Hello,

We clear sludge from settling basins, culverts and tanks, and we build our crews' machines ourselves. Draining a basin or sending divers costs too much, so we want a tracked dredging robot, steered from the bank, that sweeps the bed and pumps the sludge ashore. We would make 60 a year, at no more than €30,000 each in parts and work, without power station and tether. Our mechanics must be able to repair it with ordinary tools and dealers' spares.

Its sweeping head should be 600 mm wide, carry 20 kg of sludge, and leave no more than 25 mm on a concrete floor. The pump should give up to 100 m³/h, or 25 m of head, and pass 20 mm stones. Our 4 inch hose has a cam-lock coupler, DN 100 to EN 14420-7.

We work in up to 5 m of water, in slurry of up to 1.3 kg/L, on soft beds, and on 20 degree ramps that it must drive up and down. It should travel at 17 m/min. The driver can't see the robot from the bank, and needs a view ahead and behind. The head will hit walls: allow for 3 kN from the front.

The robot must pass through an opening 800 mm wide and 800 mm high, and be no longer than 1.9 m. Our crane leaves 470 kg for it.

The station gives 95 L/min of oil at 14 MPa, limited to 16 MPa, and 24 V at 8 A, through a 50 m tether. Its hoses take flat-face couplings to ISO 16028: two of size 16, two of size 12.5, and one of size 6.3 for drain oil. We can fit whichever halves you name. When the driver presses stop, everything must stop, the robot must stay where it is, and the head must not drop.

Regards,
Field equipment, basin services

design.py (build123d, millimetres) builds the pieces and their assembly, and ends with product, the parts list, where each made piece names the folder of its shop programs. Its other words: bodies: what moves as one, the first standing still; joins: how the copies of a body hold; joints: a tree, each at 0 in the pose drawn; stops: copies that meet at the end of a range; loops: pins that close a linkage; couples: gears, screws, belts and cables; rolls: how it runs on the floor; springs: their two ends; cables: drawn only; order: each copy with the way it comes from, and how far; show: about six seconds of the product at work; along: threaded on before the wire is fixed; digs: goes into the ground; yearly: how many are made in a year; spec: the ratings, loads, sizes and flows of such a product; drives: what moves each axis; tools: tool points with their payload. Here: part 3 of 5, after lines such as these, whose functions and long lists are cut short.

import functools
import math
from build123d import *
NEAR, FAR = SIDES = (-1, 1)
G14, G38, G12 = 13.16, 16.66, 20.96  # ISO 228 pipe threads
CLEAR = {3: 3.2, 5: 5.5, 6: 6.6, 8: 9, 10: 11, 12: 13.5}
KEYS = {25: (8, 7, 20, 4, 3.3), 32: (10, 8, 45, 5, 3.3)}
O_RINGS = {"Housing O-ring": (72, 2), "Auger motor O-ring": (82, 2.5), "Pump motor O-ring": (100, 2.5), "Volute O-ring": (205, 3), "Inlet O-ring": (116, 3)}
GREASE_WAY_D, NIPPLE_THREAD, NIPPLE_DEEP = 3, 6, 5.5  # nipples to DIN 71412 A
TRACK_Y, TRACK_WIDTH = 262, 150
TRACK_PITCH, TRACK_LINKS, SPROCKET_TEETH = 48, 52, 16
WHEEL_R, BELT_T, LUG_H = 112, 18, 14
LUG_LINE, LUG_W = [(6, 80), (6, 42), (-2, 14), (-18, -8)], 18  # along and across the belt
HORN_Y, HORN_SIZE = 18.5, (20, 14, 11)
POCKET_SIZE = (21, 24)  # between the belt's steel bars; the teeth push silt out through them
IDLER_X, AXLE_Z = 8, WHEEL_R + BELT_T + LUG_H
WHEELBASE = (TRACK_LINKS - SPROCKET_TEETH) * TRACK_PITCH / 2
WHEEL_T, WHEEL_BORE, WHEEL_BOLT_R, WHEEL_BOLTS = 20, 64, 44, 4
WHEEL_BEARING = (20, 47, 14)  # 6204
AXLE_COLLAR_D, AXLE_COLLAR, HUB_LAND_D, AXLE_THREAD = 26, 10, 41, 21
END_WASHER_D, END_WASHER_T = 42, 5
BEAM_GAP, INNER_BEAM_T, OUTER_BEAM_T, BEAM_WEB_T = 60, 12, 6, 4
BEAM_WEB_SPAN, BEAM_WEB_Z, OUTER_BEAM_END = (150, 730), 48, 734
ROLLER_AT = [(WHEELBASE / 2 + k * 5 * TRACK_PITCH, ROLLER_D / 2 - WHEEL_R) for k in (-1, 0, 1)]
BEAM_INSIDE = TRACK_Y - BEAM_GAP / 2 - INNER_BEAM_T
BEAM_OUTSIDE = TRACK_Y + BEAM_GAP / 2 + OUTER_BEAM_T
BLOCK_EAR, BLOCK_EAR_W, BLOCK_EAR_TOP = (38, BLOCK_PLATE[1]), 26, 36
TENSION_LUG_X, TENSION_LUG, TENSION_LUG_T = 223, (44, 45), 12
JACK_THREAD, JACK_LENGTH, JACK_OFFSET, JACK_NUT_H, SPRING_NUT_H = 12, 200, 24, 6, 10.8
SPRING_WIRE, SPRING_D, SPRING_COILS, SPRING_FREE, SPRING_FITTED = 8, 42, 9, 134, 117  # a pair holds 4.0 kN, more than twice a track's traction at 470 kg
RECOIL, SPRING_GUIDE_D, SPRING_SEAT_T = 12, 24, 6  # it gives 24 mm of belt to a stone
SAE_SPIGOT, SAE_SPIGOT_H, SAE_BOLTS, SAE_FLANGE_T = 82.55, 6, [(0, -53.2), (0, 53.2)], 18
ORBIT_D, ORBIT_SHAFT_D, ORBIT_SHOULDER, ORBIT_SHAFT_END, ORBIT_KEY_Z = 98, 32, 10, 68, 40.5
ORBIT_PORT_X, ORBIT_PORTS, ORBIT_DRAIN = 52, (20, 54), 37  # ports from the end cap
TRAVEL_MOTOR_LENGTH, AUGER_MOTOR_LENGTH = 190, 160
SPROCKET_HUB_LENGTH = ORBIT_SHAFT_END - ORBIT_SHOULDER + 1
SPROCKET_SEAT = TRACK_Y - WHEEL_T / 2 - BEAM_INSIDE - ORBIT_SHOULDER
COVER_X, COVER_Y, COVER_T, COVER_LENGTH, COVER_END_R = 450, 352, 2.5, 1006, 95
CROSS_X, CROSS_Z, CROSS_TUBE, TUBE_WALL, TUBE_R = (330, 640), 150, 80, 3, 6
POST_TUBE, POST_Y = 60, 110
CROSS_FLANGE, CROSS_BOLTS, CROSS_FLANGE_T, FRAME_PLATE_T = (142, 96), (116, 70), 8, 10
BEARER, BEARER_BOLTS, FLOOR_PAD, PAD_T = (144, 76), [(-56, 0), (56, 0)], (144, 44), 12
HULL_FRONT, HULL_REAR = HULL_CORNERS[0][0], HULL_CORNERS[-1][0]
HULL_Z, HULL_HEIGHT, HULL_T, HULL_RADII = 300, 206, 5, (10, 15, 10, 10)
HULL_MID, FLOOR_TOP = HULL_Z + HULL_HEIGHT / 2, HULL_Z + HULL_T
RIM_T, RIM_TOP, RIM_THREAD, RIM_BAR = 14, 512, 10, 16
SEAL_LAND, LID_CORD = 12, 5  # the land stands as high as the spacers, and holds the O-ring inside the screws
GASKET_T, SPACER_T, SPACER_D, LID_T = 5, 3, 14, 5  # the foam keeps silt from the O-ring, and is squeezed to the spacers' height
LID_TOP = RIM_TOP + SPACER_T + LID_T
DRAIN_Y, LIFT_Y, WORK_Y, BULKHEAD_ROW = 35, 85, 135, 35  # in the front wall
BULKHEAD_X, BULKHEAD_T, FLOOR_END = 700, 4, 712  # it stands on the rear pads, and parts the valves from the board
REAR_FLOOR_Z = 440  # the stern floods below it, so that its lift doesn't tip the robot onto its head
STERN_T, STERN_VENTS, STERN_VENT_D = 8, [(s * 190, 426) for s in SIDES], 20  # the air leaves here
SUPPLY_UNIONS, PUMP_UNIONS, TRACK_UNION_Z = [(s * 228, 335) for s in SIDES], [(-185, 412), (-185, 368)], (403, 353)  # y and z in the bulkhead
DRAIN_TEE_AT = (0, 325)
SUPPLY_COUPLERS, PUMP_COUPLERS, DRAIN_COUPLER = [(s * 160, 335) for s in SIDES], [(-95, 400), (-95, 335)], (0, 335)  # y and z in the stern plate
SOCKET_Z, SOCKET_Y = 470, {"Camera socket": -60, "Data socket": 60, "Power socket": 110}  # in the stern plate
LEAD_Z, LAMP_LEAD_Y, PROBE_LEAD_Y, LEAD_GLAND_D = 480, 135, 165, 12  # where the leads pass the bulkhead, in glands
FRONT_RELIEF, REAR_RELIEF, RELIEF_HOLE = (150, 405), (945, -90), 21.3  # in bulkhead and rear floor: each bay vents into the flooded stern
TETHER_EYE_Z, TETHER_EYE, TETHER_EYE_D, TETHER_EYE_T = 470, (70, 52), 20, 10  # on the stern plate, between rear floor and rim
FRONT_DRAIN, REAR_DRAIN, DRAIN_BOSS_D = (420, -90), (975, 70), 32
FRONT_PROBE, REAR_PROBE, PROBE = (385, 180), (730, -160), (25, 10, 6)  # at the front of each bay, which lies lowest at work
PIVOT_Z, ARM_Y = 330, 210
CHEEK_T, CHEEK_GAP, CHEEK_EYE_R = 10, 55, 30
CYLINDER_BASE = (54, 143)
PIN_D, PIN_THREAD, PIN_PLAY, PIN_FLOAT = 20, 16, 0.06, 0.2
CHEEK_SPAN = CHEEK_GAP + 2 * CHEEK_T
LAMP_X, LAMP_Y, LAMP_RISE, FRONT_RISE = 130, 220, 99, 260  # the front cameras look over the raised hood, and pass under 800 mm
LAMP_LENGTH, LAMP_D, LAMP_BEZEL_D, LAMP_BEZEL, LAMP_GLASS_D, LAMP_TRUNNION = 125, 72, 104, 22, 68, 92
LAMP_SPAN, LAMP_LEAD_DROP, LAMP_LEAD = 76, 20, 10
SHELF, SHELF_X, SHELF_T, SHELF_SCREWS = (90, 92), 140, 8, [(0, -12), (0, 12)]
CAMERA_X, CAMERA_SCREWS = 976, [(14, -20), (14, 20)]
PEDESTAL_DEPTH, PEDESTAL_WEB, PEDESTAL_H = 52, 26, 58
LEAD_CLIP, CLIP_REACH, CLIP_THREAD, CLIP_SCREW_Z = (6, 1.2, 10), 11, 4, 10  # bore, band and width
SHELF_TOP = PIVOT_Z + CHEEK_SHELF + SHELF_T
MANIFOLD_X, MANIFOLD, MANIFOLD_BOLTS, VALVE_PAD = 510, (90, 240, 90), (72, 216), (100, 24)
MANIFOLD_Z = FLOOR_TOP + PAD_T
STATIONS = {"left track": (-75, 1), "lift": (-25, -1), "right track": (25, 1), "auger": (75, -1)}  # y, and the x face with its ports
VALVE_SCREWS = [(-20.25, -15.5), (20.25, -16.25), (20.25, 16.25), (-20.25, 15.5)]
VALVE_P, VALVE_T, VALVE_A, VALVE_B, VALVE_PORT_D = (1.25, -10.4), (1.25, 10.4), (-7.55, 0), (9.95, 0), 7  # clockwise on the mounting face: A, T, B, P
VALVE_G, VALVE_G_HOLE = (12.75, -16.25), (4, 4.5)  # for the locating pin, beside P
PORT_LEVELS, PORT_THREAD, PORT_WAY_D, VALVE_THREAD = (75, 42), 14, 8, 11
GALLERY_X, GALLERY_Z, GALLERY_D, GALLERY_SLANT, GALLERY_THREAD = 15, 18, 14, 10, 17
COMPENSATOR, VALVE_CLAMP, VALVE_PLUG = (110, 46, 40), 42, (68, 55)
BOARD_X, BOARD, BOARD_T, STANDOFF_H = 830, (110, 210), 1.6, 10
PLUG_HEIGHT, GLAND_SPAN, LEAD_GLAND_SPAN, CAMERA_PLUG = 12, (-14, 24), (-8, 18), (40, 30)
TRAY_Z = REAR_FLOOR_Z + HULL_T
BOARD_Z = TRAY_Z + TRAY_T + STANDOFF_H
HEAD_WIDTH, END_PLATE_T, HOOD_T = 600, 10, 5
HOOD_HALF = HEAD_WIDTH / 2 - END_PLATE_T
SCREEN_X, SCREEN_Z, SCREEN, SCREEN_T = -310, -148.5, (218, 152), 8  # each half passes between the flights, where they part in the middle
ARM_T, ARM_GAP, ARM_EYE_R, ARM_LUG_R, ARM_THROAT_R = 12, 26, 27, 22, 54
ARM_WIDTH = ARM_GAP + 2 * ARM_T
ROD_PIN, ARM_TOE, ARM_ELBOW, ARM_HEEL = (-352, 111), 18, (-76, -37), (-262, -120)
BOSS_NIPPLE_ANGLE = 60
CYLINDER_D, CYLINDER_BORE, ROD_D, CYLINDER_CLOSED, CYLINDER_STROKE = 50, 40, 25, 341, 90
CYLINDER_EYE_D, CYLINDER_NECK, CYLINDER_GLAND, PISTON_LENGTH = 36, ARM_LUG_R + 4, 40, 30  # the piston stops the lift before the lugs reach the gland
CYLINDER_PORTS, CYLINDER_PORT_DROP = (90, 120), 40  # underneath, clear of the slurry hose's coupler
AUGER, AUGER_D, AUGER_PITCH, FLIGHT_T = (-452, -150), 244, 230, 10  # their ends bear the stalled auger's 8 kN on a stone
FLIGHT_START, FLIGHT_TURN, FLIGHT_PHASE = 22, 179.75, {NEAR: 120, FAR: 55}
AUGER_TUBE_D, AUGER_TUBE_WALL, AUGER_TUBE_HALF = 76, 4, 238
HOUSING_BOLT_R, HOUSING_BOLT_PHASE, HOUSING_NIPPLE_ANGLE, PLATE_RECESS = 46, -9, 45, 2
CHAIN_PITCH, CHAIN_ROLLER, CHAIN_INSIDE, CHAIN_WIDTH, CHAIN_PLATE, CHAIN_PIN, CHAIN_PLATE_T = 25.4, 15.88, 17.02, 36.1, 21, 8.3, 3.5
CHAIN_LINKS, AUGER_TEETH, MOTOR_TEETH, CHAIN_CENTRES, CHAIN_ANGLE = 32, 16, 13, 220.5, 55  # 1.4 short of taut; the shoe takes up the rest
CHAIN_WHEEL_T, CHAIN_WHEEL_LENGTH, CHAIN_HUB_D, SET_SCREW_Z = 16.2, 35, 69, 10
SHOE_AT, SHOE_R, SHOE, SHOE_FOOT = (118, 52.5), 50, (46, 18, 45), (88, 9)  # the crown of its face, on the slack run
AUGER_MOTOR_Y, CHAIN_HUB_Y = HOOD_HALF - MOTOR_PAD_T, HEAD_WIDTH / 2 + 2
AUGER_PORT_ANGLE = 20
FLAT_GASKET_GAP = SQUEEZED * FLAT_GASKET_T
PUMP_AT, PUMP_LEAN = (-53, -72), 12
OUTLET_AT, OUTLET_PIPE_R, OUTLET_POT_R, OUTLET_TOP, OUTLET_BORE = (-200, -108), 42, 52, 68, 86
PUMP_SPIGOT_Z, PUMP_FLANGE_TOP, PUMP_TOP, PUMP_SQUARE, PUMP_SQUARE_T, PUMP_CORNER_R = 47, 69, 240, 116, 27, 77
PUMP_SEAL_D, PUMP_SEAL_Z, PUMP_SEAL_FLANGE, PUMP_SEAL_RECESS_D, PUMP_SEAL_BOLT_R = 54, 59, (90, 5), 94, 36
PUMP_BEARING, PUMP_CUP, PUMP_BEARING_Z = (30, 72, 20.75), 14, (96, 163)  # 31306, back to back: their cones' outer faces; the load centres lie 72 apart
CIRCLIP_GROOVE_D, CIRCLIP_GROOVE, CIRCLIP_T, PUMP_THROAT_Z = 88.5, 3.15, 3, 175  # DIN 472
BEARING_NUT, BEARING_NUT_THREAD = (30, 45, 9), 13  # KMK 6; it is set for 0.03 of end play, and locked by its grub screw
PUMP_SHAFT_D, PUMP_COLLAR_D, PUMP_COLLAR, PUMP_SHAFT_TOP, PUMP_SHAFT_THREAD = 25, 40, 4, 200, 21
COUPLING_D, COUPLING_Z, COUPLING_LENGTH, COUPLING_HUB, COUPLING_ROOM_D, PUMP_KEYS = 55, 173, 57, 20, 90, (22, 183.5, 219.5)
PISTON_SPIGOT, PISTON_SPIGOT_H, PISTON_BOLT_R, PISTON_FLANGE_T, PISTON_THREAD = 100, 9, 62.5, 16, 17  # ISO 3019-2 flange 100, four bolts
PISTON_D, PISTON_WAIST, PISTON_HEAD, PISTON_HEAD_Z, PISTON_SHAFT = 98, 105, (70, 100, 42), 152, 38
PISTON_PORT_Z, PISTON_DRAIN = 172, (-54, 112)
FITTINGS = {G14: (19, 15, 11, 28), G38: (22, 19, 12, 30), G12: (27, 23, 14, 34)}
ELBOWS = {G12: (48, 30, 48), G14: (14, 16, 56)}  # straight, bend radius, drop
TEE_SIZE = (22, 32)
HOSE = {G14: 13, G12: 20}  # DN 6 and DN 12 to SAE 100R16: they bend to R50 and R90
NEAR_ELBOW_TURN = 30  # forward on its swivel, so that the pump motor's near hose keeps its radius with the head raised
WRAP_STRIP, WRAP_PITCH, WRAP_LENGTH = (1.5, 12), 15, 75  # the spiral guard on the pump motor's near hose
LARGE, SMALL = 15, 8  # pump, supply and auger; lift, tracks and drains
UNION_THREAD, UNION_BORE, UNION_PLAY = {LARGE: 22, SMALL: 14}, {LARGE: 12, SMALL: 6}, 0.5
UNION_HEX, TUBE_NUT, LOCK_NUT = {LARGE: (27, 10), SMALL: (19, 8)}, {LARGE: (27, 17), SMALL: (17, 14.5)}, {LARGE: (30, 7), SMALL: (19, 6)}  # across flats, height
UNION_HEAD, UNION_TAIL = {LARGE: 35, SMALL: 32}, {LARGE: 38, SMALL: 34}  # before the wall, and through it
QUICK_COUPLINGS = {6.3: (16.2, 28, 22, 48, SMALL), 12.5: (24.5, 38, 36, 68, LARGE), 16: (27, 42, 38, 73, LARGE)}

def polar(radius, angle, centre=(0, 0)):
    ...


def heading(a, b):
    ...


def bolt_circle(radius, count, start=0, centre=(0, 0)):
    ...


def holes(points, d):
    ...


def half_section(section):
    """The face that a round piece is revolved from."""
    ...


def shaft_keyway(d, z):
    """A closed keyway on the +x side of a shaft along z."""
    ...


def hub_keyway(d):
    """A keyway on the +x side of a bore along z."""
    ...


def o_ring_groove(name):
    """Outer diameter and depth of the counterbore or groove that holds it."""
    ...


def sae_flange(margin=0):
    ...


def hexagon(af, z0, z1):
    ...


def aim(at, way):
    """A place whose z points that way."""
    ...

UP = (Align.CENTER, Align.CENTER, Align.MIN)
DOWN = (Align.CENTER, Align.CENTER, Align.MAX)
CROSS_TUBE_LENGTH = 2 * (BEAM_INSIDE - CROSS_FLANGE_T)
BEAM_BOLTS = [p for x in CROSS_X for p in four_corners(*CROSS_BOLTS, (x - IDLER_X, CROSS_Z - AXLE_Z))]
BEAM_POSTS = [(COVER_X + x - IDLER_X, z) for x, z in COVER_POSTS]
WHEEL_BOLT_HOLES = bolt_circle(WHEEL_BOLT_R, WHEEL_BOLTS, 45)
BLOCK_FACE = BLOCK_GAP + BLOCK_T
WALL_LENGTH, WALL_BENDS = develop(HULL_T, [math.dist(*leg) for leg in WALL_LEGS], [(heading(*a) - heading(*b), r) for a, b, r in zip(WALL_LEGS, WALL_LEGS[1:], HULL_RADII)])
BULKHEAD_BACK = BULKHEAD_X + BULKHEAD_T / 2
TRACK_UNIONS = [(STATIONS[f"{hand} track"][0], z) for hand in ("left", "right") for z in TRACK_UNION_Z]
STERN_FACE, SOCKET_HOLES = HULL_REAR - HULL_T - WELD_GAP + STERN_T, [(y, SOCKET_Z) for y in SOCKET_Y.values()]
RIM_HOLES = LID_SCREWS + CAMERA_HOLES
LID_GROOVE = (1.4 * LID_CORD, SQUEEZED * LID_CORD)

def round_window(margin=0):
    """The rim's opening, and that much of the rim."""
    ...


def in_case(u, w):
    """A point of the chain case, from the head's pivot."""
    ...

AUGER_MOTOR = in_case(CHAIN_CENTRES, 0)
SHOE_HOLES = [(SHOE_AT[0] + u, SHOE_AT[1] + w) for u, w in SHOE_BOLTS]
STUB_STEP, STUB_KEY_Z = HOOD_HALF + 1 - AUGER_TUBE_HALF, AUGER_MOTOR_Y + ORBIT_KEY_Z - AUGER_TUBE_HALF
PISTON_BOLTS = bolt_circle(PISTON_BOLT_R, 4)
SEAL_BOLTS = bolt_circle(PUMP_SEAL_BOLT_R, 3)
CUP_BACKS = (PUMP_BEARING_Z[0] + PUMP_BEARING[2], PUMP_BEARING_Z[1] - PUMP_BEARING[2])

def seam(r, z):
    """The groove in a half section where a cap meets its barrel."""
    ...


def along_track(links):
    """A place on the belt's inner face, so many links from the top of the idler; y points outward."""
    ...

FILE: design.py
def make_rubber_track():
    """Staggered lugs outside; guide horns inside, and open drive pockets between them."""
    lugs = []
    for s in SIDES:
        with BuildPart() as lug:
            with BuildSketch(Plane.XZ.offset(4 - BELT_T)):
                Polygon(*[(u - LUG_W / 2, s * w) for u, w in LUG_LINE], *[(u + LUG_W / 2, s * w) for u, w in reversed(LUG_LINE)], align=None)
            extrude(amount=LUG_H + 6, dir=(0, 1, 0))
        lugs.append(lug.part)
    with BuildPart() as belt:
        with BuildSketch(Plane.XY.shift_origin((WHEELBASE / 2, 0))) as carcass:
            SlotCenterToCenter(WHEELBASE, 2 * (WHEEL_R + BELT_T))
            SlotCenterToCenter(WHEELBASE, 2 * WHEEL_R, mode=Mode.SUBTRACT)
        extrude(amount=TRACK_WIDTH / 2, both=True)
        add([along_track(k) * lugs[k % 2] for k in range(TRACK_LINKS)])
        with BuildSketch(Plane.XY.shift_origin((WHEELBASE / 2, 0))):
            SlotCenterToCenter(WHEELBASE, 2 * AXLE_Z)
        extrude(amount=TRACK_WIDTH / 2, both=True, mode=Mode.INTERSECT)
        with Locations(*[along_track(k) * Pos(0, 1 - HORN_SIZE[1] / 2, s * HORN_Y) for k in range(TRACK_LINKS) for s in SIDES]):
            Box(*HORN_SIZE)
        with Locations(*[along_track(k + 0.5) * Pos(0, (BELT_T + LUG_H) / 2) for k in range(TRACK_LINKS)]):
            Box(POCKET_SIZE[0], BELT_T + LUG_H + 2, POCKET_SIZE[1], mode=Mode.SUBTRACT)
    return belt.part


def orbit_ports(length):
    """Mouths of the two work ports, then of the drain."""
    return [aim((ORBIT_PORT_X, 0, z - length), (1, 0, 0)) for z in ORBIT_PORTS] + [Rot(0, 0, 50) * aim((ORBIT_PORT_X, 0, ORBIT_DRAIN - length), (1, 0, 0))]


def make_orbital_motor(length, drain=False):
    r, ports = ORBIT_D / 2, orbit_ports(length)
    with BuildPart() as case:
        revolve(half_section([(0, -length), (r, -length, 5), *seam(r, 15 - length), (r, 75 - length), (r - 5, 80 - length), (r - 5, 0),
                              (SAE_SPIGOT / 2, 0), (SAE_SPIGOT / 2, SAE_SPIGOT_H, 1), (0, SAE_SPIGOT_H)]), Axis.Z)
        with Locations(*[(x, y, -SAE_FLANGE_T) for x, y in SAE_BOLTS]):
            Cylinder(10.5, length, align=DOWN, mode=Mode.SUBTRACT)  # room for the key
        with BuildSketch():
            sae_flange()
            holes(SAE_BOLTS, CLEAR[12])
        extrude(amount=-SAE_FLANGE_T)
        with Locations(*[(*p, -length) for p in bolt_circle(r - 14, 6)]):
            Cylinder(6, 4, align=DOWN)  # tie bolts
        for place, thread in zip(ports, (G12, G12, G14) if drain else (G12, G12)):
            with Locations(place):
                Cylinder(thread / 2 + 5, 12, align=DOWN)
                Cylinder(thread / 2, 16, align=DOWN, mode=Mode.SUBTRACT)
        with Locations((0, 0, SAE_SPIGOT_H)):
            Cylinder(19.05, 50, align=DOWN, mode=Mode.SUBTRACT)
    return case.part


def make_orbital_motor_shaft():
    r = ORBIT_SHAFT_D / 2
    with BuildPart() as shaft:
        revolve(half_section([(0, SAE_SPIGOT_H - 49.9), (19, SAE_SPIGOT_H - 49.9), (19, ORBIT_SHOULDER), (r, ORBIT_SHOULDER), (r, ORBIT_SHAFT_END, 1), (0, ORBIT_SHAFT_END)]), Axis.Z)
        shaft_keyway(ORBIT_SHAFT_D, ORBIT_KEY_Z)
        with Locations((0, 0, ORBIT_SHAFT_END)):
            Cylinder(10 / 2, 24, align=DOWN, mode=Mode.SUBTRACT)
    return shaft.part


PISTON_PORTS = [Plane((0, s * PISTON_HEAD[1] / 2, PISTON_PORT_Z), x_dir=(0, 0, -1), z_dir=(0, s, 0)).location for s in SIDES]
PISTON_DRAIN_PORT = Plane((PISTON_DRAIN[0], 0, PISTON_DRAIN[1]), x_dir=(0, 1, -0.6), z_dir=(-1, 0, 0)).location

def make_pump_motor():
    r = PISTON_D / 2
    with BuildPart() as case:
        with BuildSketch():
            RectangleRounded(PUMP_SQUARE - 2, PUMP_SQUARE - 2, 12, rotation=45)
            holes(PISTON_BOLTS, CLEAR[10])
        extrude(amount=PISTON_FLANGE_T)
        revolve(half_section([(0, -PISTON_SPIGOT_H), (PISTON_SPIGOT / 2, -PISTON_SPIGOT_H, 1), (PISTON_SPIGOT / 2, 1), (r, 1), (r, PISTON_WAIST), (r - 3, PISTON_WAIST + 1), (r - 1, PISTON_WAIST + 3),
                              (r - 1, PISTON_HEAD_Z - 6), (r + 2, PISTON_HEAD_Z - 6, 1), (r + 2, PISTON_HEAD_Z + 4, 2), (0, PISTON_HEAD_Z + 4)]), Axis.Z)
        with BuildSketch(Plane.XY.offset(PISTON_HEAD_Z)):
            RectangleRounded(*PISTON_HEAD[:2], 6)
        extrude(amount=PISTON_HEAD[2])
        with Locations(*[(*p, PISTON_WAIST + 3) for p in bolt_circle(r - 3, 4, 45)]):
            Cylinder(8, PISTON_HEAD_Z - PISTON_WAIST + 6, align=UP)  # ribs round the tie bolts
        with Locations(PISTON_DRAIN_PORT):
            Cylinder(12, 14, align=DOWN)
            Cylinder(G14 / 2, 14, align=DOWN, mode=Mode.SUBTRACT)
        with Locations(*PISTON_PORTS):
            Cylinder(G12 / 2, 16, align=DOWN, mode=Mode.SUBTRACT)
        with Locations((0, 0, -PISTON_SPIGOT_H)):
            Cylinder(15.05, 50, align=UP, mode=Mode.SUBTRACT)
    return case.part


def make_pump_motor_shaft():
    r, collar = PUMP_SHAFT_D / 2, COUPLING_Z + COUPLING_LENGTH + 0.5 - PUMP_TOP
    with BuildPart() as shaft:
        revolve(half_section([(0, -PISTON_SHAFT), (r, -PISTON_SHAFT, 1), (r, collar), (15, collar), (15, 49.9 - PISTON_SPIGOT_H), (0, 49.9 - PISTON_SPIGOT_H)]), Axis.Z)
        shaft_keyway(PUMP_SHAFT_D, PUMP_KEYS[2] - PUMP_TOP)
    return shaft.part


def make_coupling():
    """Two keyed hubs, and the jaws and spider between them."""
    r, bore, jaws = COUPLING_D / 2, PUMP_SHAFT_D / 2, COUPLING_LENGTH - COUPLING_HUB
    with BuildPart() as coupling:
        revolve(half_section([(bore, 0, 0.5), (r, 0, 1), (r, COUPLING_HUB), (r - 1, COUPLING_HUB), (r - 1, jaws), (r, jaws), (r, COUPLING_LENGTH, 1), (bore, COUPLING_LENGTH, 0.5),
                              (bore, jaws), (bore + 1, jaws), (bore + 1, COUPLING_HUB), (bore, COUPLING_HUB)]), Axis.Z)
        hub_keyway(PUMP_SHAFT_D)
    return coupling.part


CYLINDER_FRONT = CYLINDER_CLOSED - CYLINDER_NECK
CYLINDER_MOUTHS = [Pos(x, 0, CYLINDER_PORT_DROP) for x in CYLINDER_PORTS]


def cylinder_eye(width, way):
    """An eye about y at the origin, with its neck along x."""
    with Locations(Rot(90, 0, 0)):
        Cylinder(CYLINDER_EYE_D / 2, width)
    with Locations((way * CYLINDER_NECK / 2, 0, 0)):
        Box(CYLINDER_NECK, min(width, ROD_D + 5), ROD_D + 2)
    with Locations(Rot(90, 0, 0)):
        Cylinder(PIN_D / 2 + 0.02, width, mode=Mode.SUBTRACT)


def make_cylinder_barrel():
    """The base pin lies along y at the origin, the rod points to +x, and +z is underneath; a steel pipe brings the front port back to the valve block."""
    r, gland = CYLINDER_D / 2, CYLINDER_FRONT - CYLINDER_GLAND
    floor = gland - CYLINDER_STROKE - PISTON_LENGTH
    with BuildPart() as tube:
        revolve(half_section([(0, CYLINDER_NECK), (r, CYLINDER_NECK, 3), *seam(r, CYLINDER_NECK + 18), *seam(r, CYLINDER_FRONT - 13), (r, CYLINDER_FRONT, 3), (ROD_D / 2 + 0.05, CYLINDER_FRONT),
                              (ROD_D / 2 + 0.05, gland), (CYLINDER_BORE / 2, gland), (CYLINDER_BORE / 2, floor), (0, floor)]), Axis.Z)
    with BuildPart() as barrel:
        add(tube.part.rotate(Axis.Y, 90))
        cylinder_eye(CHEEK_GAP - 1, 1)
        with Locations((sum(CYLINDER_PORTS) / 2, 0, CYLINDER_PORT_DROP - 10)):
            Box(76, 32, 20)
        with Locations(aim((CYLINDER_PORTS[1], 0, r + 6), (1, 0, 0))):
            Cylinder(4, gland - CYLINDER_PORTS[1], align=UP)
        with Locations((gland, 0, r - 3)):
            Cylinder(9, 15, align=UP)
        with Locations(*CYLINDER_MOUTHS):
            Cylinder(G14 / 2, 13, align=DOWN, mode=Mode.SUBTRACT)
    return barrel.part


def make_cylinder_rod():
    """Its eye lies at the origin, and the piston toward -x."""
    tail = CYLINDER_NECK + CYLINDER_GLAND + CYLINDER_STROKE
    with BuildPart() as rod:
        with Locations(aim((-CYLINDER_NECK, 0, 0), (-1, 0, 0))):
            Cylinder(ROD_D / 2, tail - CYLINDER_NECK, align=UP)
        with Locations(aim((-tail, 0, 0), (-1, 0, 0))):
            Cylinder(CYLINDER_BORE / 2 - 0.05, PISTON_LENGTH, align=UP)
        cylinder_eye(ARM_GAP - 1, -1)
    return rod.part


def pitch_radius(teeth):
    return CHAIN_PITCH / 2 / math.sin(math.pi / teeth)


def chain_pins():
    """Clockwise from the top of the auger's sprocket, under the shoe, and round the motor's, which lies along +x."""
    wheels = [((0, 0), pitch_radius(AUGER_TEETH)), ((SHOE_AT[0], SHOE_AT[1] + SHOE_R), -math.hypot(SHOE_R + CHAIN_PLATE / 2, CHAIN_PITCH / 2)), ((CHAIN_CENTRES, 0), pitch_radius(MOTOR_TEETH))]
    pairs = list(zip(wheels, wheels[1:] + wheels))
    ways = [heading(a, b) - math.degrees(math.asin((r - s) / math.dist(a, b))) for (a, r), (b, s) in pairs]
    pins, links = [], 0
    for ((a, r), (b, s)), way, onward in zip(pairs, ways, ways[1:] + ways):
        start, step = polar(r, way + 90, a), 2 * math.degrees(math.asin(CHAIN_PITCH / 2 / s))
        run, wrap = math.dist(start, polar(s, way + 90, b)) / CHAIN_PITCH, (way - onward) % math.copysign(360, s) / step
        while (k := len(pins) - links) < run + wrap:
            pins.append(polar(k * CHAIN_PITCH, way, start) if k < run else polar(s, way + 90 - (k - run) * step, b))
        links += run + wrap
    return pins[:CHAIN_LINKS]


def make_chain():
    pins = chain_pins()
    with BuildPart() as chain:
        for odd, inside in enumerate((CHAIN_INSIDE / 2, CHAIN_INSIDE / 2 + CHAIN_PLATE_T + 0.2)):
            for s in SIDES:
                with BuildSketch(Plane.XY.offset(s * inside)):
                    for a, b in zip(pins[odd::2], (pins + pins)[odd + 1::2]):
                        with Locations(((a[0] + b[0]) / 2, (a[1] + b[1]) / 2)):
                            SlotCenterToCenter(math.dist(a, b), CHAIN_PLATE, rotation=heading(a, b))
                extrude(amount=s * CHAIN_PLATE_T)
        with Locations(*pins):
            Cylinder(CHAIN_ROLLER / 2, CHAIN_INSIDE)
            Cylinder(CHAIN_PIN / 2, CHAIN_WIDTH)
    return chain.part


def make_chain_sprocket(teeth):
    """The hub's face lies on z = 0; a gap, the keyway and the set screw point along +x."""
    r, seat = pitch_radius(teeth), CHAIN_ROLLER / 2 + 0.1
    with BuildPart() as sprocket:
        Cylinder(CHAIN_HUB_D / 2, CHAIN_WHEEL_LENGTH, align=UP)
        with BuildSketch(Plane.XY.offset(CHAIN_WHEEL_LENGTH)):
            Circle(r + 5.2)
            with PolarLocations(r, teeth):
                Circle(seat, mode=Mode.SUBTRACT)
                Polygon(polar(seat, -115), (8, -14), (8, 14), polar(seat, 115), align=None, mode=Mode.SUBTRACT)
        extrude(amount=-CHAIN_WHEEL_T)
        Hole(ORBIT_SHAFT_D / 2)
        hub_keyway(ORBIT_SHAFT_D)
        with Locations(aim((0, 0, SET_SCREW_Z), (1, 0, 0))):
            Cylinder(8 / 2, CHAIN_HUB_D / 2, align=UP, mode=Mode.SUBTRACT)
    return sprocket.part


def make_valve():
    """Spool along x, a coil and its plug at each end."""
    with BuildPart() as valve:
        Box(70, 46, 48, align=UP)
        with Locations(*[aim((s * 35, 0, 24), (s, 0, 0)) for s in SIDES]):
            Cylinder(22, 56, align=UP)
            Cylinder(14, 70, align=UP)
        with Locations(*[(s * (VALVE_PLUG[0] - 14), 0, 40) for s in SIDES]):
            Box(28, 18, 22, align=UP)
        with Locations(*[(*p, 48) for p in VALVE_SCREWS]):
            CounterBoreHole(CLEAR[5] / 2, 4.75, 48 - VALVE_CLAMP)
        with Locations(VALVE_P, VALVE_T, VALVE_A, VALVE_B):
            Cylinder(VALVE_PORT_D / 2, 14, align=UP, mode=Mode.SUBTRACT)
    return valve.part


def make_compensator():
    """A sandwich plate: it holds the drop across the spool above it, whatever the load."""
    with BuildPart() as plate:
        Box(*COMPENSATOR, align=UP)
        with Locations(*VALVE_SCREWS):
            Hole(CLEAR[5] / 2)
        with Locations(VALVE_P, VALVE_T, VALVE_A, VALVE_B):
            Hole(VALVE_PORT_D / 2)
        with Locations(VALVE_G):
            Cylinder(1.5, 3, align=DOWN)
    return plate.part


def make_lamp():
    """It looks along +z; the trunnions lie along y through the origin."""
    front, back, r = LAMP_TRUNNION, LAMP_TRUNNION - LAMP_LENGTH, LAMP_D / 2
    with BuildPart() as lamp:
        revolve(half_section([(0, back), (r, back, 3), *seam(r, back + 10), (r, front - LAMP_BEZEL), (LAMP_BEZEL_D / 2, front - LAMP_BEZEL, 3), (LAMP_BEZEL_D / 2, front, 3), (LAMP_GLASS_D / 2, front, 3),
                              (LAMP_GLASS_D / 2, front - 10), (0, front - 10)]), Axis.Z)
        with Locations(*[aim((0, s * LAMP_SPAN / 2, 0), (0, s, 0)) for s in SIDES]):
            Cylinder(11, 6, align=DOWN)
            Cylinder(8 / 2, 12, align=DOWN, mode=Mode.SUBTRACT)
        with Locations((LAMP_LEAD_DROP, 0, back)):
            Cylinder(6, LAMP_LEAD, align=DOWN)
    return lamp.part


def make_lead_clip():
    """The lead runs along y, and the screw lies at +x."""
    bore, t, width = LEAD_CLIP
    with BuildPart() as clip:
        with BuildSketch(Plane.XZ):
            Rectangle(CLIP_REACH + width / 2, 2 * t, align=Align.MIN)
            with Locations((0, bore / 2 + t)):
                Circle(bore / 2 + t)
                Circle(bore / 2, mode=Mode.SUBTRACT)
        extrude(amount=width / 2, both=True)
        with Locations((CLIP_REACH, 0)):
            Hole(CLIP_THREAD / 2 + 0.2)
    return clip.part


def make_lamp_glass():
    with BuildPart() as glass:
        with Locations((0, 0, LAMP_TRUNNION - 10)):
            Cylinder(LAMP_GLASS_D / 2, 5, align=UP)
            with PolarLocations(18, 3, 60):
                Cone(12, 6, 8, align=UP)  # two LEDs and the lens
    return glass.part


def make_seal_housing():
    """The still part of the mechanical seal; its flange bears on z = 0."""
    d, t = PUMP_SEAL_FLANGE
    with BuildPart() as housing:
        revolve(half_section([(20.05, -t), (d / 2, -t), (d / 2, 0), (PUMP_SEAL_D / 2 - 0.03, 0), (PUMP_SEAL_D / 2 - 0.03, 32, 1), (20.05, 32)]), Axis.Z)
        with Locations(*SEAL_BOLTS):
            Hole(CLEAR[6] / 2)
    return housing.part


def ring(bore, d, width, z=0):
    with BuildPart() as part:
        revolve(half_section([(bore / 2, z), (d / 2, z), (d / 2, z + width), (bore / 2, z + width)]), Axis.Z)
    return part.part


def make_seal_sleeve():
    return ring(PUMP_BEARING[0], 40, 42, -10)


def make_inner_ring(bore, d, width):
    return ring(bore, bore + 0.32 * (d - bore), width)


def make_outer_ring(bore, d, width):
    """With its balls and cage."""
    return ring(bore + 0.32 * (d - bore) + 0.1, d, width)


def make_taper_cup():
    """Its back lies on z = 0."""
    _, d, _ = PUMP_BEARING
    with BuildPart() as cup:
        revolve(half_section([(26, 0), (d / 2, 0, 1), (d / 2, PUMP_CUP), (33.6, PUMP_CUP)]), Axis.Z)
    return cup.part


def make_taper_cone():
    """With its rollers."""
    bore, _, width = PUMP_BEARING
    with BuildPart() as cone:
        revolve(half_section([(bore / 2, 1.75), (26.9, 1.75), (33.55, PUMP_CUP), (26, 18), (26, width), (bore / 2, width, 1)]), Axis.Z)
    return cone.part


def make_bearing_nut():
    bore, d, width = BEARING_NUT
    with BuildPart() as nut:
        revolve(half_section([(bore / 2, 0), (d / 2, 0, 2), (d / 2, width), (bore / 2, width)]), Axis.Z)
        with PolarLocations(d / 2, 4):
            Box(4, 5, width, align=UP, mode=Mode.SUBTRACT)  # for the hook spanner
    return nut.part


def make_circlip():
    with BuildPart() as clip:
        with BuildSketch():
            Circle(CIRCLIP_GROOVE_D / 2)
            with Locations((0, -1)):
                Circle(CIRCLIP_GROOVE_D / 2 - 6, mode=Mode.SUBTRACT)
            with Locations((0, -CIRCLIP_GROOVE_D / 2)):
                Rectangle(12, 18, mode=Mode.SUBTRACT)
        extrude(amount=CIRCLIP_T)
    return clip.part


def make_shaft_seal(bore, d, width):
    """The open side, with the lip, faces +z."""
    r, out = bore / 2, d / 2
    with BuildPart() as seal:
        revolve(half_section([(r, 0), (out, 0, 0.5), (out, width), (out - 2, width), (out - 2, 2), (r + 3, 2), (r + 3, width - 0.5), (r + 1.5, width - 0.5), (r, width - 2), (r + 1.4, 2), (r, 0.6)]), Axis.Z)
    return seal.part


def make_o_ring(name):
    bore, cord = O_RINGS[name]
    with BuildPart() as seal:
        Torus((bore + cord) / 2, cord / 2)
    return seal.part


def make_lid_o_ring():
    """It is stretched onto the inner wall of its groove, toward which the water presses it."""
    path = round_window((SEAL_LAND - LID_GROOVE[0] + LID_CORD) / 2 - 0.1).wire()
    with BuildPart() as seal:
        with BuildSketch(Plane(path @ 0, z_dir=path % 0)):
            Circle(LID_CORD / 2)
        sweep(path=path)
    return seal.part


def make_leak_probe():
    with BuildPart() as probe:
        Box(*PROBE, align=UP)
    return probe.part


def make_key(d):
    """It lies in the keyway of a shaft along z."""
    width, height, length, depth, _ = KEYS[d]
    with BuildPart() as key:
        with BuildSketch(Plane.YZ.offset(d / 2 - depth)):
            SlotOverall(length, width, rotation=90)
        extrude(amount=height)
    return key.part


# ---------------------------------------------------------------- fittings


def stud(thread):
    """A port stud under its hexagon, which seats on z = 0."""
    af, _, length, _ = FITTINGS[thread]
    Cylinder(thread / 2, length, align=DOWN)
    extrude(*hexagon(af, 0, 9))


def make_hose_end(thread, hose):
    """Its stud suits the port, and its ferrule and bore the hose."""
    ferrule, length = FITTINGS[hose][1], FITTINGS[thread][3]
    with BuildPart() as end:
        stud(thread)
        Cylinder(ferrule / 2, length, align=UP)
        Hole(0.28 * hose)
    return end.part


def elbow_mouth(thread):
    straight, radius, drop = ELBOWS[thread]
    return aim((radius + drop, 0, straight + radius), (1, 0, 0))


def make_hose_elbow(thread):
    """A swept hose end that turns toward +x."""
    af, ferrule, length, _ = FITTINGS[thread]
    straight, radius, drop = ELBOWS[thread]
    with BuildPart() as elbow:
        stud(thread)
        if straight > 2 * length:
            extrude(*hexagon(af - 3, 16, straight - 12))  # swivel nut
        with BuildLine() as way:
            FilletPolyline((0, 0, -length), (0, 0, straight + radius), elbow_mouth(thread).position, radius=radius)
        with BuildSketch(Plane.XY.offset(-length)):
            Circle(0.38 * thread)
        sweep(path=way.wire())
        with Locations(elbow_mouth(thread)):
            Cylinder(ferrule / 2, 0.75 * drop, align=DOWN)
        with BuildSketch(Plane.XY.offset(-length)):
            Circle(0.26 * thread)
        sweep(path=way.wire(), mode=Mode.SUBTRACT)
    return elbow.part


def make_hose_wrap():
    r, (t, width) = HOSE[G12] / 2, WRAP_STRIP
    with BuildPart() as wrap:
        with BuildSketch(Plane.XZ):
            with Locations((r, 0)):
                Rectangle(t, width, align=Align.MIN)
        with BuildLine():
            Helix(WRAP_PITCH, WRAP_LENGTH - width, r)
        sweep(is_frenet=True)
    return wrap.part


def make_tee():
    height, reach = TEE_SIZE
    with BuildPart() as tee:
        stud(G38)
        Cylinder(8, height, align=UP)
        with Locations(aim((0, 0, height), (1, 0, 0))):
            Cylinder(9, 2 * reach)
            Cylinder(3.5, 2 * reach, mode=Mode.SUBTRACT)
        with Locations((0, 0, height)):
            Cylinder(4, 2 * height, align=DOWN, mode=Mode.SUBTRACT)
    return tee.part


def make_stud_coupling(thread, size):
    """With its cutting ring and nut."""
    (af, height), length = TUBE_NUT[size], FITTINGS[thread][3]
    with BuildPart() as coupling:
        stud(thread)
        Cylinder(UNION_THREAD[size] / 2, length, align=UP)
        extrude(*hexagon(af, length - height, length))
        Hole(min(UNION_BORE[size], 0.56 * thread) / 2)
    return coupling.part


def bulkhead_tail(size, af):
    """The long thread that passes a wall, under a hexagon that seals on z = 0; the tube's nut on its end is left off"""
    Cylinder(UNION_THREAD[size] / 2, UNION_TAIL[size], align=DOWN)
    extrude(*hexagon(af, 0, UNION_HEX[size][1]))


def make_bulkhead_union(size):
    (af, height), length = TUBE_NUT[size], UNION_HEAD[size]
    with BuildPart() as union:
        bulkhead_tail(size, UNION_HEX[size][0])
        Cylinder(UNION_THREAD[size] / 2, length, align=UP)
        extrude(*hexagon(af, length - height, length))
        Hole(UNION_BORE[size] / 2)
    return union.part


def make_drain_tee():
    height, reach = TEE_SIZE
    with BuildPart() as tee:
        bulkhead_tail(SMALL, UNION_HEX[SMALL][0])
        Cylinder(8, height, align=UP)
        with Locations(aim((0, 0, height), (1, 0, 0))):
            Cylinder(9, 2 * reach)
            Cylinder(UNION_BORE[SMALL] / 2 - 0.5, 2 * reach, mode=Mode.SUBTRACT)
        with Locations((0, 0, height + 4)):
            Cylinder(UNION_BORE[SMALL] / 2, 3 * height, align=DOWN, mode=Mode.SUBTRACT)
    return tee.part


def quick_half(size, section):
    """Its flat valve face shuts when it is uncoupled, and is wiped clean."""
    _, _, af, length, tube = QUICK_COUPLINGS[size]
    with BuildPart() as half:
        bulkhead_tail(tube, af)
        revolve(half_section([(0, 0), *section, (0, length)]), Axis.Z)
        with Locations((0, 0, length / 2)):
            Cylinder(UNION_BORE[tube] / 2, 2 * length, align=DOWN, mode=Mode.SUBTRACT)
    return half.part


def make_quick_nipple(size):
    nose, _, af, length, _ = QUICK_COUPLINGS[size]
    r, body, shoulder, groove = nose / 2, af / 2 - 1, length - nose, length - nose / 2
    return quick_half(size, [(body, 0), (body, shoulder, 1), (r, shoulder), (r, groove - 3), (r - 1.5, groove - 1.5), (r - 1.5, groove), (r, groove + 1.5), (r, length, 0.5)])


def make_quick_coupler(size):
    nose, sleeve, af, length, _ = QUICK_COUPLINGS[size]
    r, body = nose / 2, af / 2 - 1
    return quick_half(size, [(body, 0), (body, length / 2), (sleeve / 2, length / 2, 1), (sleeve / 2, length, 1.5), (r + 0.5, length), (r, length - 1), (r - 0.5, length)])


def make_relief_valve():
    low, _ = GLAND_SPAN
    with BuildPart() as valve:
        revolve(half_section([(0, low), (G12 / 2, low), (G12 / 2, 0), (12, 0), (12, 18, 2), (0, 18)]), Axis.Z)
        extrude(*hexagon(27, 0, 8))
        with Locations((0, 0, low)):
            Cylinder(6, -low, align=UP, mode=Mode.SUBTRACT)
    return valve.part


def make_grease_nipple():
    with BuildPart() as nipple:
        revolve(half_section([*shank(NIPPLE_THREAD, NIPPLE_DEEP), (3, 3), (2.45, 4.4), (2.45, 5.8), (3.25, 6.8), (3.25, 7.9), (1.6, 10.5), (0, 10.5)]), Axis.Z)
        extrude(*hexagon(7, 0, 3))
    return nipple.part


def make_grease_bolt(length):
    """A hollow M10 bolt with a nipple in its head."""
    with BuildPart() as bolt:
        add(make_hex_bolt(10, length))
        with Locations((0, 0, HEX_HEADS[10][1])):
            add(make_grease_nipple())
        Cylinder(GREASE_WAY_D / 2, length, align=DOWN, mode=Mode.SUBTRACT)
    return bolt.part


def make_plug(thread):
    """DIN 908."""
    with BuildPart() as plug:
        Cylinder(thread / 2, FITTINGS[thread][2], align=DOWN)
        Cylinder(thread / 2 + 2.5, 4, align=UP)
        extrude(*hexagon(round(thread / 2.1), -3, 4), mode=Mode.SUBTRACT)
    return plug.part


def make_bulkhead_gland():
    low, high = LEAD_GLAND_SPAN
    with BuildPart() as gland:
        revolve(half_section([(0, low), (LEAD_GLAND_D / 2, low), (LEAD_GLAND_D / 2, 6), (7, 6), (7, high, 2), (0, high)]), Axis.Z)
        extrude(*hexagon(15, 0, 5))
        Hole(3.2)
    return gland.part


def make_gland():
    """It has the small unions' thread, and fits their holes."""
    (low, high), r = GLAND_SPAN, UNION_THREAD[SMALL] / 2
    with BuildPart() as gland:
        revolve(half_section([(0, low), (r, low), (r, 8), (8.5, 8), (8.5, high, 3), (0, high)]), Axis.Z)
        extrude(*hexagon(18, 0, 6))
        extrude(*hexagon(18, 8, 17))
        Hole(4)
    return gland.part


def make_tether_socket(pins, pin_d):
    """A plug's sleeve screws onto it"""
    low, high = GLAND_SPAN
    with BuildPart() as socket:
        revolve(half_section([(0, low), (G12 / 2, low), (G12 / 2, 0), (11, 0), (11, high, 1), (8.5, high), (8.5, 12), (0, 12)]), Axis.Z)
        extrude(*hexagon(27, 0, 8))
        with Locations((0, 0, 12)), PolarLocations(5, pins):
            Cylinder(pin_d / 2, 9, align=UP)
    return socket.part


def make_camera_plug():
    """It is moulded onto the rear camera's lead, which leaves along +x; z = 0 is its socket's seat"""
    (reach, tail), high = CAMERA_PLUG, GLAND_SPAN[1]
    with BuildPart() as plug:
        revolve(half_section([(11, 10), (14, 10, 1), (14, high + 5, 1), (9, high + 5), (9, reach + 9, 3), (0, reach + 9), (0, high), (11, high)]), Axis.Z)
        with Locations(aim((0, 0, reach), (1, 0, 0))):
            Cone(7, 4.5, tail, align=UP)
    return plug.part


# ---------------------------------------------------------------- screws and nuts

CAP_HEADS = {3: (5.5, 2.5), 5: (8.5, 4), 6: (10, 5), 8: (13, 6), 10: (16, 8), 12: (18, 10)}  # ISO 4762: head, key
HEX_HEADS = {8: (13, 5.3), 10: (16, 6.4), 12: (18, 7.5)}  # ISO 4017: across flats, height
BUTTON_HEADS = {4: (7.6, 2.2, 2.5), 6: (10.5, 3.3, 4), 8: (14, 4.4, 5)}  # ISO 7380: head, height, key
WASHER = (10.5, 20, 2)  # ISO 7089 M10


def shank(d, length):
    return [(0, -length), (d / 2, -length, min(0.6, d / 8)), (d / 2, 0)]


def make_cap_screw(d, length):
    head, key = CAP_HEADS[d]
    with BuildPart() as screw:
        revolve(half_section([*shank(d, length), (head / 2, 0), (head / 2, d, d / 10), (0, d)]), Axis.Z)
        extrude(*hexagon(key, 0.45 * d, d), mode=Mode.SUBTRACT)
    return screw.part


def make_hex_bolt(d, length):
    af, height = HEX_HEADS[d]
    with BuildPart() as bolt:
        revolve(half_section([*shank(d, length), (0, 0)]), Axis.Z)
        extrude(*hexagon(af, 0, height))
    return bolt.part


def make_flange_bolt(length):
    """DIN 6921 M10."""
    with BuildPart() as bolt:
        revolve(half_section([*shank(10, length), (11.15, 0), (11.15, 1.5), (7.5, 3), (0, 3)]), Axis.Z)
        extrude(*hexagon(15, 1, 9.2))
    return bolt.part


def make_button_screw(d, length):
    head, height, key = BUTTON_HEADS[d]
    with BuildPart() as screw:
        revolve(half_section([*shank(d, length), (head / 2, 0), (head / 2, 0.15 * height), (0.4 * head, 0.65 * height), (0.22 * head, height), (0, height)]), Axis.Z)
        extrude(*hexagon(key, 0.4 * height, height), mode=Mode.SUBTRACT)
    return screw.part


def make_sunk_screw(length):
    """ISO 10642 M10."""
    with BuildPart() as screw:
        revolve(half_section([*shank(10, length)[:2], (5, -6.2), (11.2, 0), (0, 0)]), Axis.Z)
        extrude(*hexagon(6, -4.4, 0), mode=Mode.SUBTRACT)
    return screw.part


def make_set_screw(d, length):
    with BuildPart() as screw:
        revolve(half_section([*shank(d, length), (0, 0)]), Axis.Z)
        extrude(*hexagon(d / 2, -d / 2, 0), mode=Mode.SUBTRACT)
    return screw.part


def make_nut(d, af, height, collar=0):
    with BuildPart() as nut:
        extrude(*hexagon(af, 0, height))
        if collar:
            with Locations((0, 0, height)):
                Cone(0.47 * af, 0.4 * af, collar, align=UP)
        Hole(d / 2)
    return nut.part


def make_standoff():
    with BuildPart() as standoff:
        extrude(*hexagon(5.5, 0, STANDOFF_H))
        Cylinder(3 / 2, 6, align=DOWN)
        with Locations((0, 0, STANDOFF_H)):
            Cylinder(3 / 2, 7, align=DOWN, mode=Mode.SUBTRACT)
    return standoff.part


# ---------------------------------------------------------------- where the copies stand


def upright(y):
    """A plate drawn in side view; its thickness runs toward -y."""
    return Location((0, y, 0), (90, 0, 0))


def plate(s, inside, t):
    return upright(s * inside + t * (s == FAR))


def facing(way, x, y, z):
    """A place whose z points along +y or -y."""
    return Location((x, y, z), (-90 * way, 0, 0))


def sloped(point, y, angle):
    """A place whose x rises at that angle in side view."""
    return Location((point[0], y, point[1]), (0, -angle, 0))


def lifted(z, turn=0):
    return Location((0, 0, z), (0, 0, turn))


def in_groove(face, name):
    """An O-ring's place under that face."""
    return face * lifted(-o_ring_groove(name)[1] / 2)


def at(place, points, z=0):
    return [place * Pos(x, y, z) for x, y in points]


FLIP = Rot(180, 0, 0)
BEAM, HEAD = Pos(IDLER_X, 0, AXLE_Z), Pos(0, 0, PIVOT_Z)
PUMP = HEAD * sloped(PUMP_AT, 0, -PUMP_LEAN)
PUMP_MOTOR = PUMP * lifted(PUMP_TOP)
VALVE_BLOCK = Pos(MANIFOLD_X, 0, MANIFOLD_Z)
BOARD_PLACE = Pos(BOARD_X, 0, BOARD_Z)

POSTS = [(x, s * POST_Y) for x in CROSS_X for s in SIDES]
BEAM_FACES = [(way, s * y) for s in SIDES for way, y in ((-s, BEAM_INSIDE), (s, BEAM_OUTSIDE))]
IDLERS = [BEAM * facing(s, 0, s * TRACK_Y, 0) for s in SIDES]
ROLLERS = [BEAM * facing(s, x, s * TRACK_Y, z) for s in SIDES for x, z in ROLLER_AT]
WHEEL_ENDS = [wheel * turn for wheel in IDLERS + ROLLERS for turn in (Location(), FLIP)]
TRAVEL_MOTORS = [BEAM * facing(s, WHEELBASE, s * BEAM_INSIDE, 0) * Rot(0, 0, -90 * s) for s in SIDES]  # ports up
SPROCKETS = [motor * lifted(ORBIT_SHOULDER + SPROCKET_SEAT) for motor in TRAVEL_MOTORS]
TENSION_LUGS = [BEAM * Plane((TENSION_LUG_X, y + way * JACK_OFFSET, 0), x_dir=(0, 0, -way), z_dir=(1, 0, 0)).location for way, y in BEAM_FACES]
SPRING_SEATS = [lug * lifted(-SPRING_FITTED) for lug in TENSION_LUGS]
TENSION_BLOCKS = [BEAM * facing(way, 0, y, 0) for way, y in BEAM_FACES]


def front_wall(y, row):
    return aim((HULL_FRONT, y, HULL_MID + row * BULKHEAD_ROW), (-1, 0, 0))


def on_bulkhead(y, z):
    return aim((BULKHEAD_BACK, y, z), (1, 0, 0))


def on_stern(y, z):
    return Plane((STERN_FACE, y, z), x_dir=(0, 0, 1), z_dir=(1, 0, 0)).location


def behind(places, t):
    """The places of their nuts, on the other side of a wall."""
    return [place * FLIP * lifted(t) for place in places]


def bulkhead_gland(y):
    return aim((BULKHEAD_BACK - BULKHEAD_T, y, LEAD_Z), (-1, 0, 0))


def work_port(station, level):
    y, face = STATIONS[station]
    return VALVE_BLOCK * Plane((face * MANIFOLD[0] / 2, y, PORT_LEVELS[level]), x_dir=(0, 1, 0), z_dir=(face, 0, 0)).location


def gallery_end(gallery, s):
    return VALVE_BLOCK * facing(s, gallery * GALLERY_X, s * MANIFOLD[1] / 2, GALLERY_Z)


COMPENSATORS = [VALVE_BLOCK * Pos(0, y, MANIFOLD[2]) for y, _ in STATIONS.values()]
VALVES = [place * lifted(COMPENSATOR[2]) for place in COMPENSATORS]
FRONT_UNIONS = {LARGE: [front_wall(s * WORK_Y, row) for s in SIDES for row in (1, -1)],
                SMALL: [front_wall(s * y, row) for s in SIDES for y, row in ((LIFT_Y, 1), (LIFT_Y, -1), (DRAIN_Y, -1))]}
REAR_UNIONS = {LARGE: [on_bulkhead(*p) for p in SUPPLY_UNIONS + PUMP_UNIONS], SMALL: [on_bulkhead(*p) for p in TRACK_UNIONS]}
COUPLERS = [on_stern(*p) for p in (*SUPPLY_COUPLERS, *PUMP_COUPLERS, DRAIN_COUPLER)]
QUICK_HALVES = ["Supply nipple", "Return coupler", "Pump nipple", "Pump return coupler", "Drain nipple"]  # all differ, so that no two hoses can be swapped
SOCKETS = {name: on_stern(y, SOCKET_Z) for name, y in SOCKET_Y.items()}
DRAIN_TEE = Plane((BULKHEAD_BACK - BULKHEAD_T, *DRAIN_TEE_AT), x_dir=(0, 1, 0), z_dir=(-1, 0, 0)).location
WALL_GLANDS = [front_wall(s * DRAIN_Y, 1) for s in SIDES]
RELIEF_VALVES = [on_bulkhead(*FRONT_RELIEF), Pos(*REAR_RELIEF, REAR_FLOOR_Z) * FLIP]
DRAIN_BOSSES = [Pos(*FRONT_DRAIN, HULL_Z - PAD_T), Pos(*REAR_DRAIN, REAR_FLOOR_Z - PAD_T)]
PROBES = [Pos(*FRONT_PROBE, FLOOR_TOP), Pos(*REAR_PROBE, REAR_FLOOR_Z + HULL_T)]
LAMP_FEET = [Pos(LAMP_X, s * LAMP_Y, SHELF_TOP) for s in SIDES] + [Location((CAMERA_X, 0, LID_TOP), (0, 0, 180))]
LAMPS = [foot * Plane((0, 0, rise), x_dir=(0, 0, -1), z_dir=(-1, 0, 0)).location for foot, rise in zip(LAMP_FEET, (FRONT_RISE, FRONT_RISE, LAMP_RISE))]
CLIP = Plane((CAMERA_X - PEDESTAL_WEB, 0, LID_TOP + CLIP_SCREW_Z + CLIP_REACH), x_dir=(0, 0, -1), z_dir=(-1, 0, 0)).location


def on_head(way, point, y, angle=0):
    """A place across the head; its x rises at that angle in side view."""
    return HEAD * facing(way, point[0], y, point[1]) * Rot(0, 0, -way * angle)

def case_place(y):
    return HEAD * upright(y) * Location((*AUGER, 0), (0, 0, CHAIN_ANGLE))


def cylinder_place(s, pin):
    return HEAD * sloped(pin, s * ARM_Y, heading(CYLINDER_BASE, ROD_PIN))


CHAIN_PINS = chain_pins()
AUGER_KEY_ANGLE = CHAIN_ANGLE + heading((0, 0), CHAIN_PINS[0])
MOTOR_KEY_ANGLE = CHAIN_ANGLE + heading((CHAIN_CENTRES, 0), max(CHAIN_PINS))
AUGER_MOTOR_PLACE = on_head(FAR, AUGER_MOTOR, AUGER_MOTOR_Y, AUGER_PORT_ANGLE)
AUGER_MOTOR_SHAFT = on_head(FAR, AUGER_MOTOR, AUGER_MOTOR_Y, MOTOR_KEY_ANGLE)
DRIVE_STUB = on_head(FAR, AUGER, AUGER_TUBE_HALF, AUGER_KEY_ANGLE)
CHAIN_WHEELS = [on_head(FAR, AUGER, CHAIN_HUB_Y, AUGER_KEY_ANGLE), on_head(FAR, AUGER_MOTOR, CHAIN_HUB_Y, MOTOR_KEY_ANGLE)]
HOUSINGS = [on_head(-s, AUGER, s * HOOD_HALF, HOUSING_BOLT_PHASE + 90 * (s == FAR)) for s in SIDES]
BOSSES = [on_head(FAR, (0, 0), s * ARM_Y - ARM_WIDTH / 2, BOSS_NIPPLE_ANGLE) for s in SIDES]
CASE = case_place(HEAD_WIDTH / 2 + FLAT_GASKET_GAP)
SHOE_SEATS = [on_head(FAR, in_case(*p), HEAD_WIDTH / 2 + SHOE_FOOT[1]) for p in SHOE_HOLES]
FLIGHTS = {s: [on_head(s, AUGER, s * (FLIGHT_START + k * AUGER_PITCH / 2), FLIGHT_PHASE[s] + 180 * k) for k in range(2)] for s in SIDES}
CHEEK_PINS = [on_head(s, pin, s * (ARM_Y + CHEEK_SPAN / 2)) for pin in ((0, 0), CYLINDER_BASE) for s in SIDES]
ROD_PINS = [on_head(NEAR, ROD_PIN, s * ARM_Y - ARM_WIDTH / 2) for s in SIDES]
BARRELS = [cylinder_place(s, CYLINDER_BASE) for s in SIDES]
CYLINDER_ELBOWS = [barrel * Plane(mouth.position, x_dir=(-1, -s, 0), z_dir=(0, 0, 1)).location for s, barrel in zip(SIDES, BARRELS) for mouth in CYLINDER_MOUTHS]
PUMP_BEARINGS = [PUMP * lifted(CUP_BACKS[0]) * FLIP, PUMP * lifted(CUP_BACKS[1])]
OUTLET = PUMP * Pos(*OUTLET_AT, OUTLET_TOP + FLAT_GASKET_GAP)
SCREEN_PLACE = HEAD * Plane((SCREEN_X, 0, SCREEN_Z), x_dir=(0, -1, 0), z_dir=(-1, 0, 0)).location
TRAVEL_PORTS = [motor * port for motor in TRAVEL_MOTORS for port in orbit_ports(TRAVEL_MOTOR_LENGTH)[:2]]
PUMP_PORTS = [PUMP_MOTOR * port * Rot(0, 0, -turn) for port, turn in zip(PISTON_PORTS, (NEAR_ELBOW_TURN, 0))]
PUMP_ELBOWS = [port * elbow_mouth(G12) for port in PUMP_PORTS]
HOSE_WRAP = Pos(PUMP_ELBOWS[0].position) * Rot(0, 180 + NEAR_ELBOW_TURN + PUMP_LEAN / 2, 0) * lifted(WRAP_STRIP[0])
WRAP_END = HOSE_WRAP * lifted(WRAP_LENGTH) * Rot(0, -PUMP_LEAN / 2, 0)  # the hose begins its bend inside the guard
AUGER_PORTS = [AUGER_MOTOR_PLACE * port for port in orbit_ports(AUGER_MOTOR_LENGTH)]

PLACES = {
    # Centre frame
    "Cross tube": [facing(FAR, x, -CROSS_TUBE_LENGTH / 2, CROSS_Z) for x in CROSS_X],
    "Stringer": [aim((CROSS_X[0] + CROSS_TUBE / 2, 0, CROSS_Z), (1, 0, 0))],
    "Post": at(Location(), POSTS, CROSS_Z + CROSS_TUBE / 2),
    "Cross flange": [facing(s, x, s * CROSS_TUBE_LENGTH / 2, CROSS_Z) for s in SIDES for x in CROSS_X],
    "Bearer": at(Location(), POSTS, HULL_Z - PAD_T - FRAME_PLATE_T),
    "Beam bolt": [BEAM * facing(-s, x, s * CROSS_TUBE_LENGTH / 2, z) for s in SIDES for x, z in BEAM_BOLTS],
    "Hull bolt": [Pos(x + u, y + v, HULL_Z - PAD_T - FRAME_PLATE_T) * FLIP for x, y in POSTS for u, v in BEARER_BOLTS],
    # Track units
    "Inner beam plate": [BEAM * plate(s, BEAM_INSIDE, INNER_BEAM_T) for s in SIDES],
    "Outer beam plate": [BEAM * plate(s, BEAM_OUTSIDE - OUTER_BEAM_T, OUTER_BEAM_T) for s in SIDES],
    "Beam web": [BEAM * Pos(sum(BEAM_WEB_SPAN) / 2, s * TRACK_Y, BEAM_WEB_Z) for s in SIDES],
    "Tension lug": TENSION_LUGS,
    "Tension block": TENSION_BLOCKS[::2],
    "Outer tension block": TENSION_BLOCKS[1::2],
    "Recoil spring": SPRING_SEATS,
    "Spring guide": SPRING_SEATS,
    "Jack screw": [lug * lifted(TENSION_LUG_T) for lug in TENSION_LUGS],
    "Spring nut": [seat * lifted(-SPRING_SEAT_T - SPRING_NUT_H) for seat in SPRING_SEATS],
    "Jack nut": [lug * lifted(z) for lug in TENSION_LUGS for z in (BLOCK_EAR[1] - TENSION_LUG_X, -SPRING_FITTED - SPRING_SEAT_T - SPRING_NUT_H - JACK_NUT_H)],
    "Idler grease bolt": [block * lifted(BLOCK_FACE) for block in TENSION_BLOCKS[::2]],
    "Idler bolt": [block * lifted(BLOCK_FACE) for block in TENSION_BLOCKS[1::2]],
    "Roller grease bolt": [BEAM * facing(way, x, y, z) for way, y in BEAM_FACES[::2] for x, z in ROLLER_AT],
    "Roller bolt": [BEAM * facing(way, x, y, z) for way, y in BEAM_FACES[1::2] for x, z in ROLLER_AT],
    "Wheel axle": IDLERS + ROLLERS,
    "Idler hub": IDLERS,
    "Roller": ROLLERS,
    "Wheel bearing": [end * lifted(AXLE_COLLAR / 2) for end in WHEEL_ENDS],
    "Wheel sleeve": WHEEL_ENDS,
    "Wheel seal": [end * lifted(AXLE_COLLAR / 2 + WHEEL_BEARING[2] + 0.5) for end in WHEEL_ENDS],
    "Idler wheel": [idler * lifted(-WHEEL_T / 2) for idler in IDLERS],
    "Idler wheel bolt": [p for idler in IDLERS for p in at(idler, WHEEL_BOLT_HOLES, WHEEL_T / 2)],
    "Travel motor": TRAVEL_MOTORS,
    "Motor screw": [p * FLIP for motor in (*TRAVEL_MOTORS, AUGER_MOTOR_PLACE) for p in at(motor, SAE_BOLTS, -SAE_FLANGE_T)],
    "Drive key": [shaft * lifted(ORBIT_KEY_Z) for shaft in (*TRAVEL_MOTORS, AUGER_MOTOR_SHAFT)] + [DRIVE_STUB * lifted(STUB_KEY_Z)],
    "Sprocket hub": [motor * lifted(ORBIT_SHOULDER) for motor in TRAVEL_MOTORS],
    "Track sprocket": SPROCKETS,
    "Sprocket bolt": [p for sprocket in SPROCKETS for p in at(sprocket, WHEEL_BOLT_HOLES, WHEEL_T)],
    "End washer": [motor * lifted(ORBIT_SHOULDER + SPROCKET_HUB_LENGTH) for motor in TRAVEL_MOTORS] + [PUMP * FLIP],
    "End bolt": [motor * lifted(ORBIT_SHOULDER + SPROCKET_HUB_LENGTH + END_WASHER_T) for motor in TRAVEL_MOTORS] + [PUMP * FLIP * lifted(END_WASHER_T)],
    "Rubber track": [BEAM * upright(s * TRACK_Y) for s in SIDES],
    "Track cover": [Plane((COVER_X, s * COVER_Y, AXLE_Z), x_dir=(0, 0, 1), z_dir=(0, -s, 0)).location for s in SIDES],
    "Cover post": [BEAM * facing(-s, x, s * (COVER_Y - COVER_T), z) for s in SIDES for x, z in BEAM_POSTS],
    "Cover bolt": [BEAM * facing(-s, x, s * BEAM_INSIDE, z) for s in SIDES for x, z in BEAM_POSTS],
    # Compartment
    "Hull wall": [Plane((HULL_FRONT, s * WALL_LENGTH / 2, HULL_MID), x_dir=(0, s, 0), z_dir=(1, 0, 0)).location for s in SIDES],
    "Hull floor": [lifted(HULL_Z)],
    "Bulkhead": [Plane((BULKHEAD_BACK - BULKHEAD_T, 0, 0), x_dir=(0, 1, 0), z_dir=(1, 0, 0)).location],
    "Rear floor": [lifted(REAR_FLOOR_Z)],
    "Stern plate": [Plane((STERN_FACE - STERN_T, 0, 0), x_dir=(0, 1, 0), z_dir=(1, 0, 0)).location],
    "Drain boss": DRAIN_BOSSES,
    "Hull rim": [lifted(RIM_TOP - RIM_T)],
    "Floor pad": at(Location(), POSTS, HULL_Z - PAD_T),
    "Valve pad": [Pos(MANIFOLD_X, s * MANIFOLD_BOLTS[1] / 2, FLOOR_TOP) for s in SIDES],
    "Board tray": [Pos(BOARD_X, 0, TRAY_Z)],
    "Cheek": [HEAD * plate(s, y, CHEEK_T) for s in SIDES for y in (ARM_Y - CHEEK_SPAN / 2, ARM_Y + CHEEK_GAP / 2)],
    "Lamp shelf": [Location((SHELF_X, s * ARM_Y, SHELF_TOP - SHELF_T), (0, 0, 90 - 90 * s)) for s in SIDES],
    "Tether eye": [Plane((STERN_FACE, TETHER_EYE_T / 2, TETHER_EYE_Z), x_dir=(0, 0, 1), z_dir=(0, -1, 0)).location],
    "Lid O-ring": [lifted(RIM_TOP + SPACER_T - LID_GROOVE[1] / 2)],
    "Lid gasket": [lifted(RIM_TOP + (SPACER_T - GASKET_T) / 2)],
    "Lid spacer": at(Location(), RIM_HOLES, RIM_TOP),
    "Lid": [lifted(RIM_TOP + SPACER_T)],
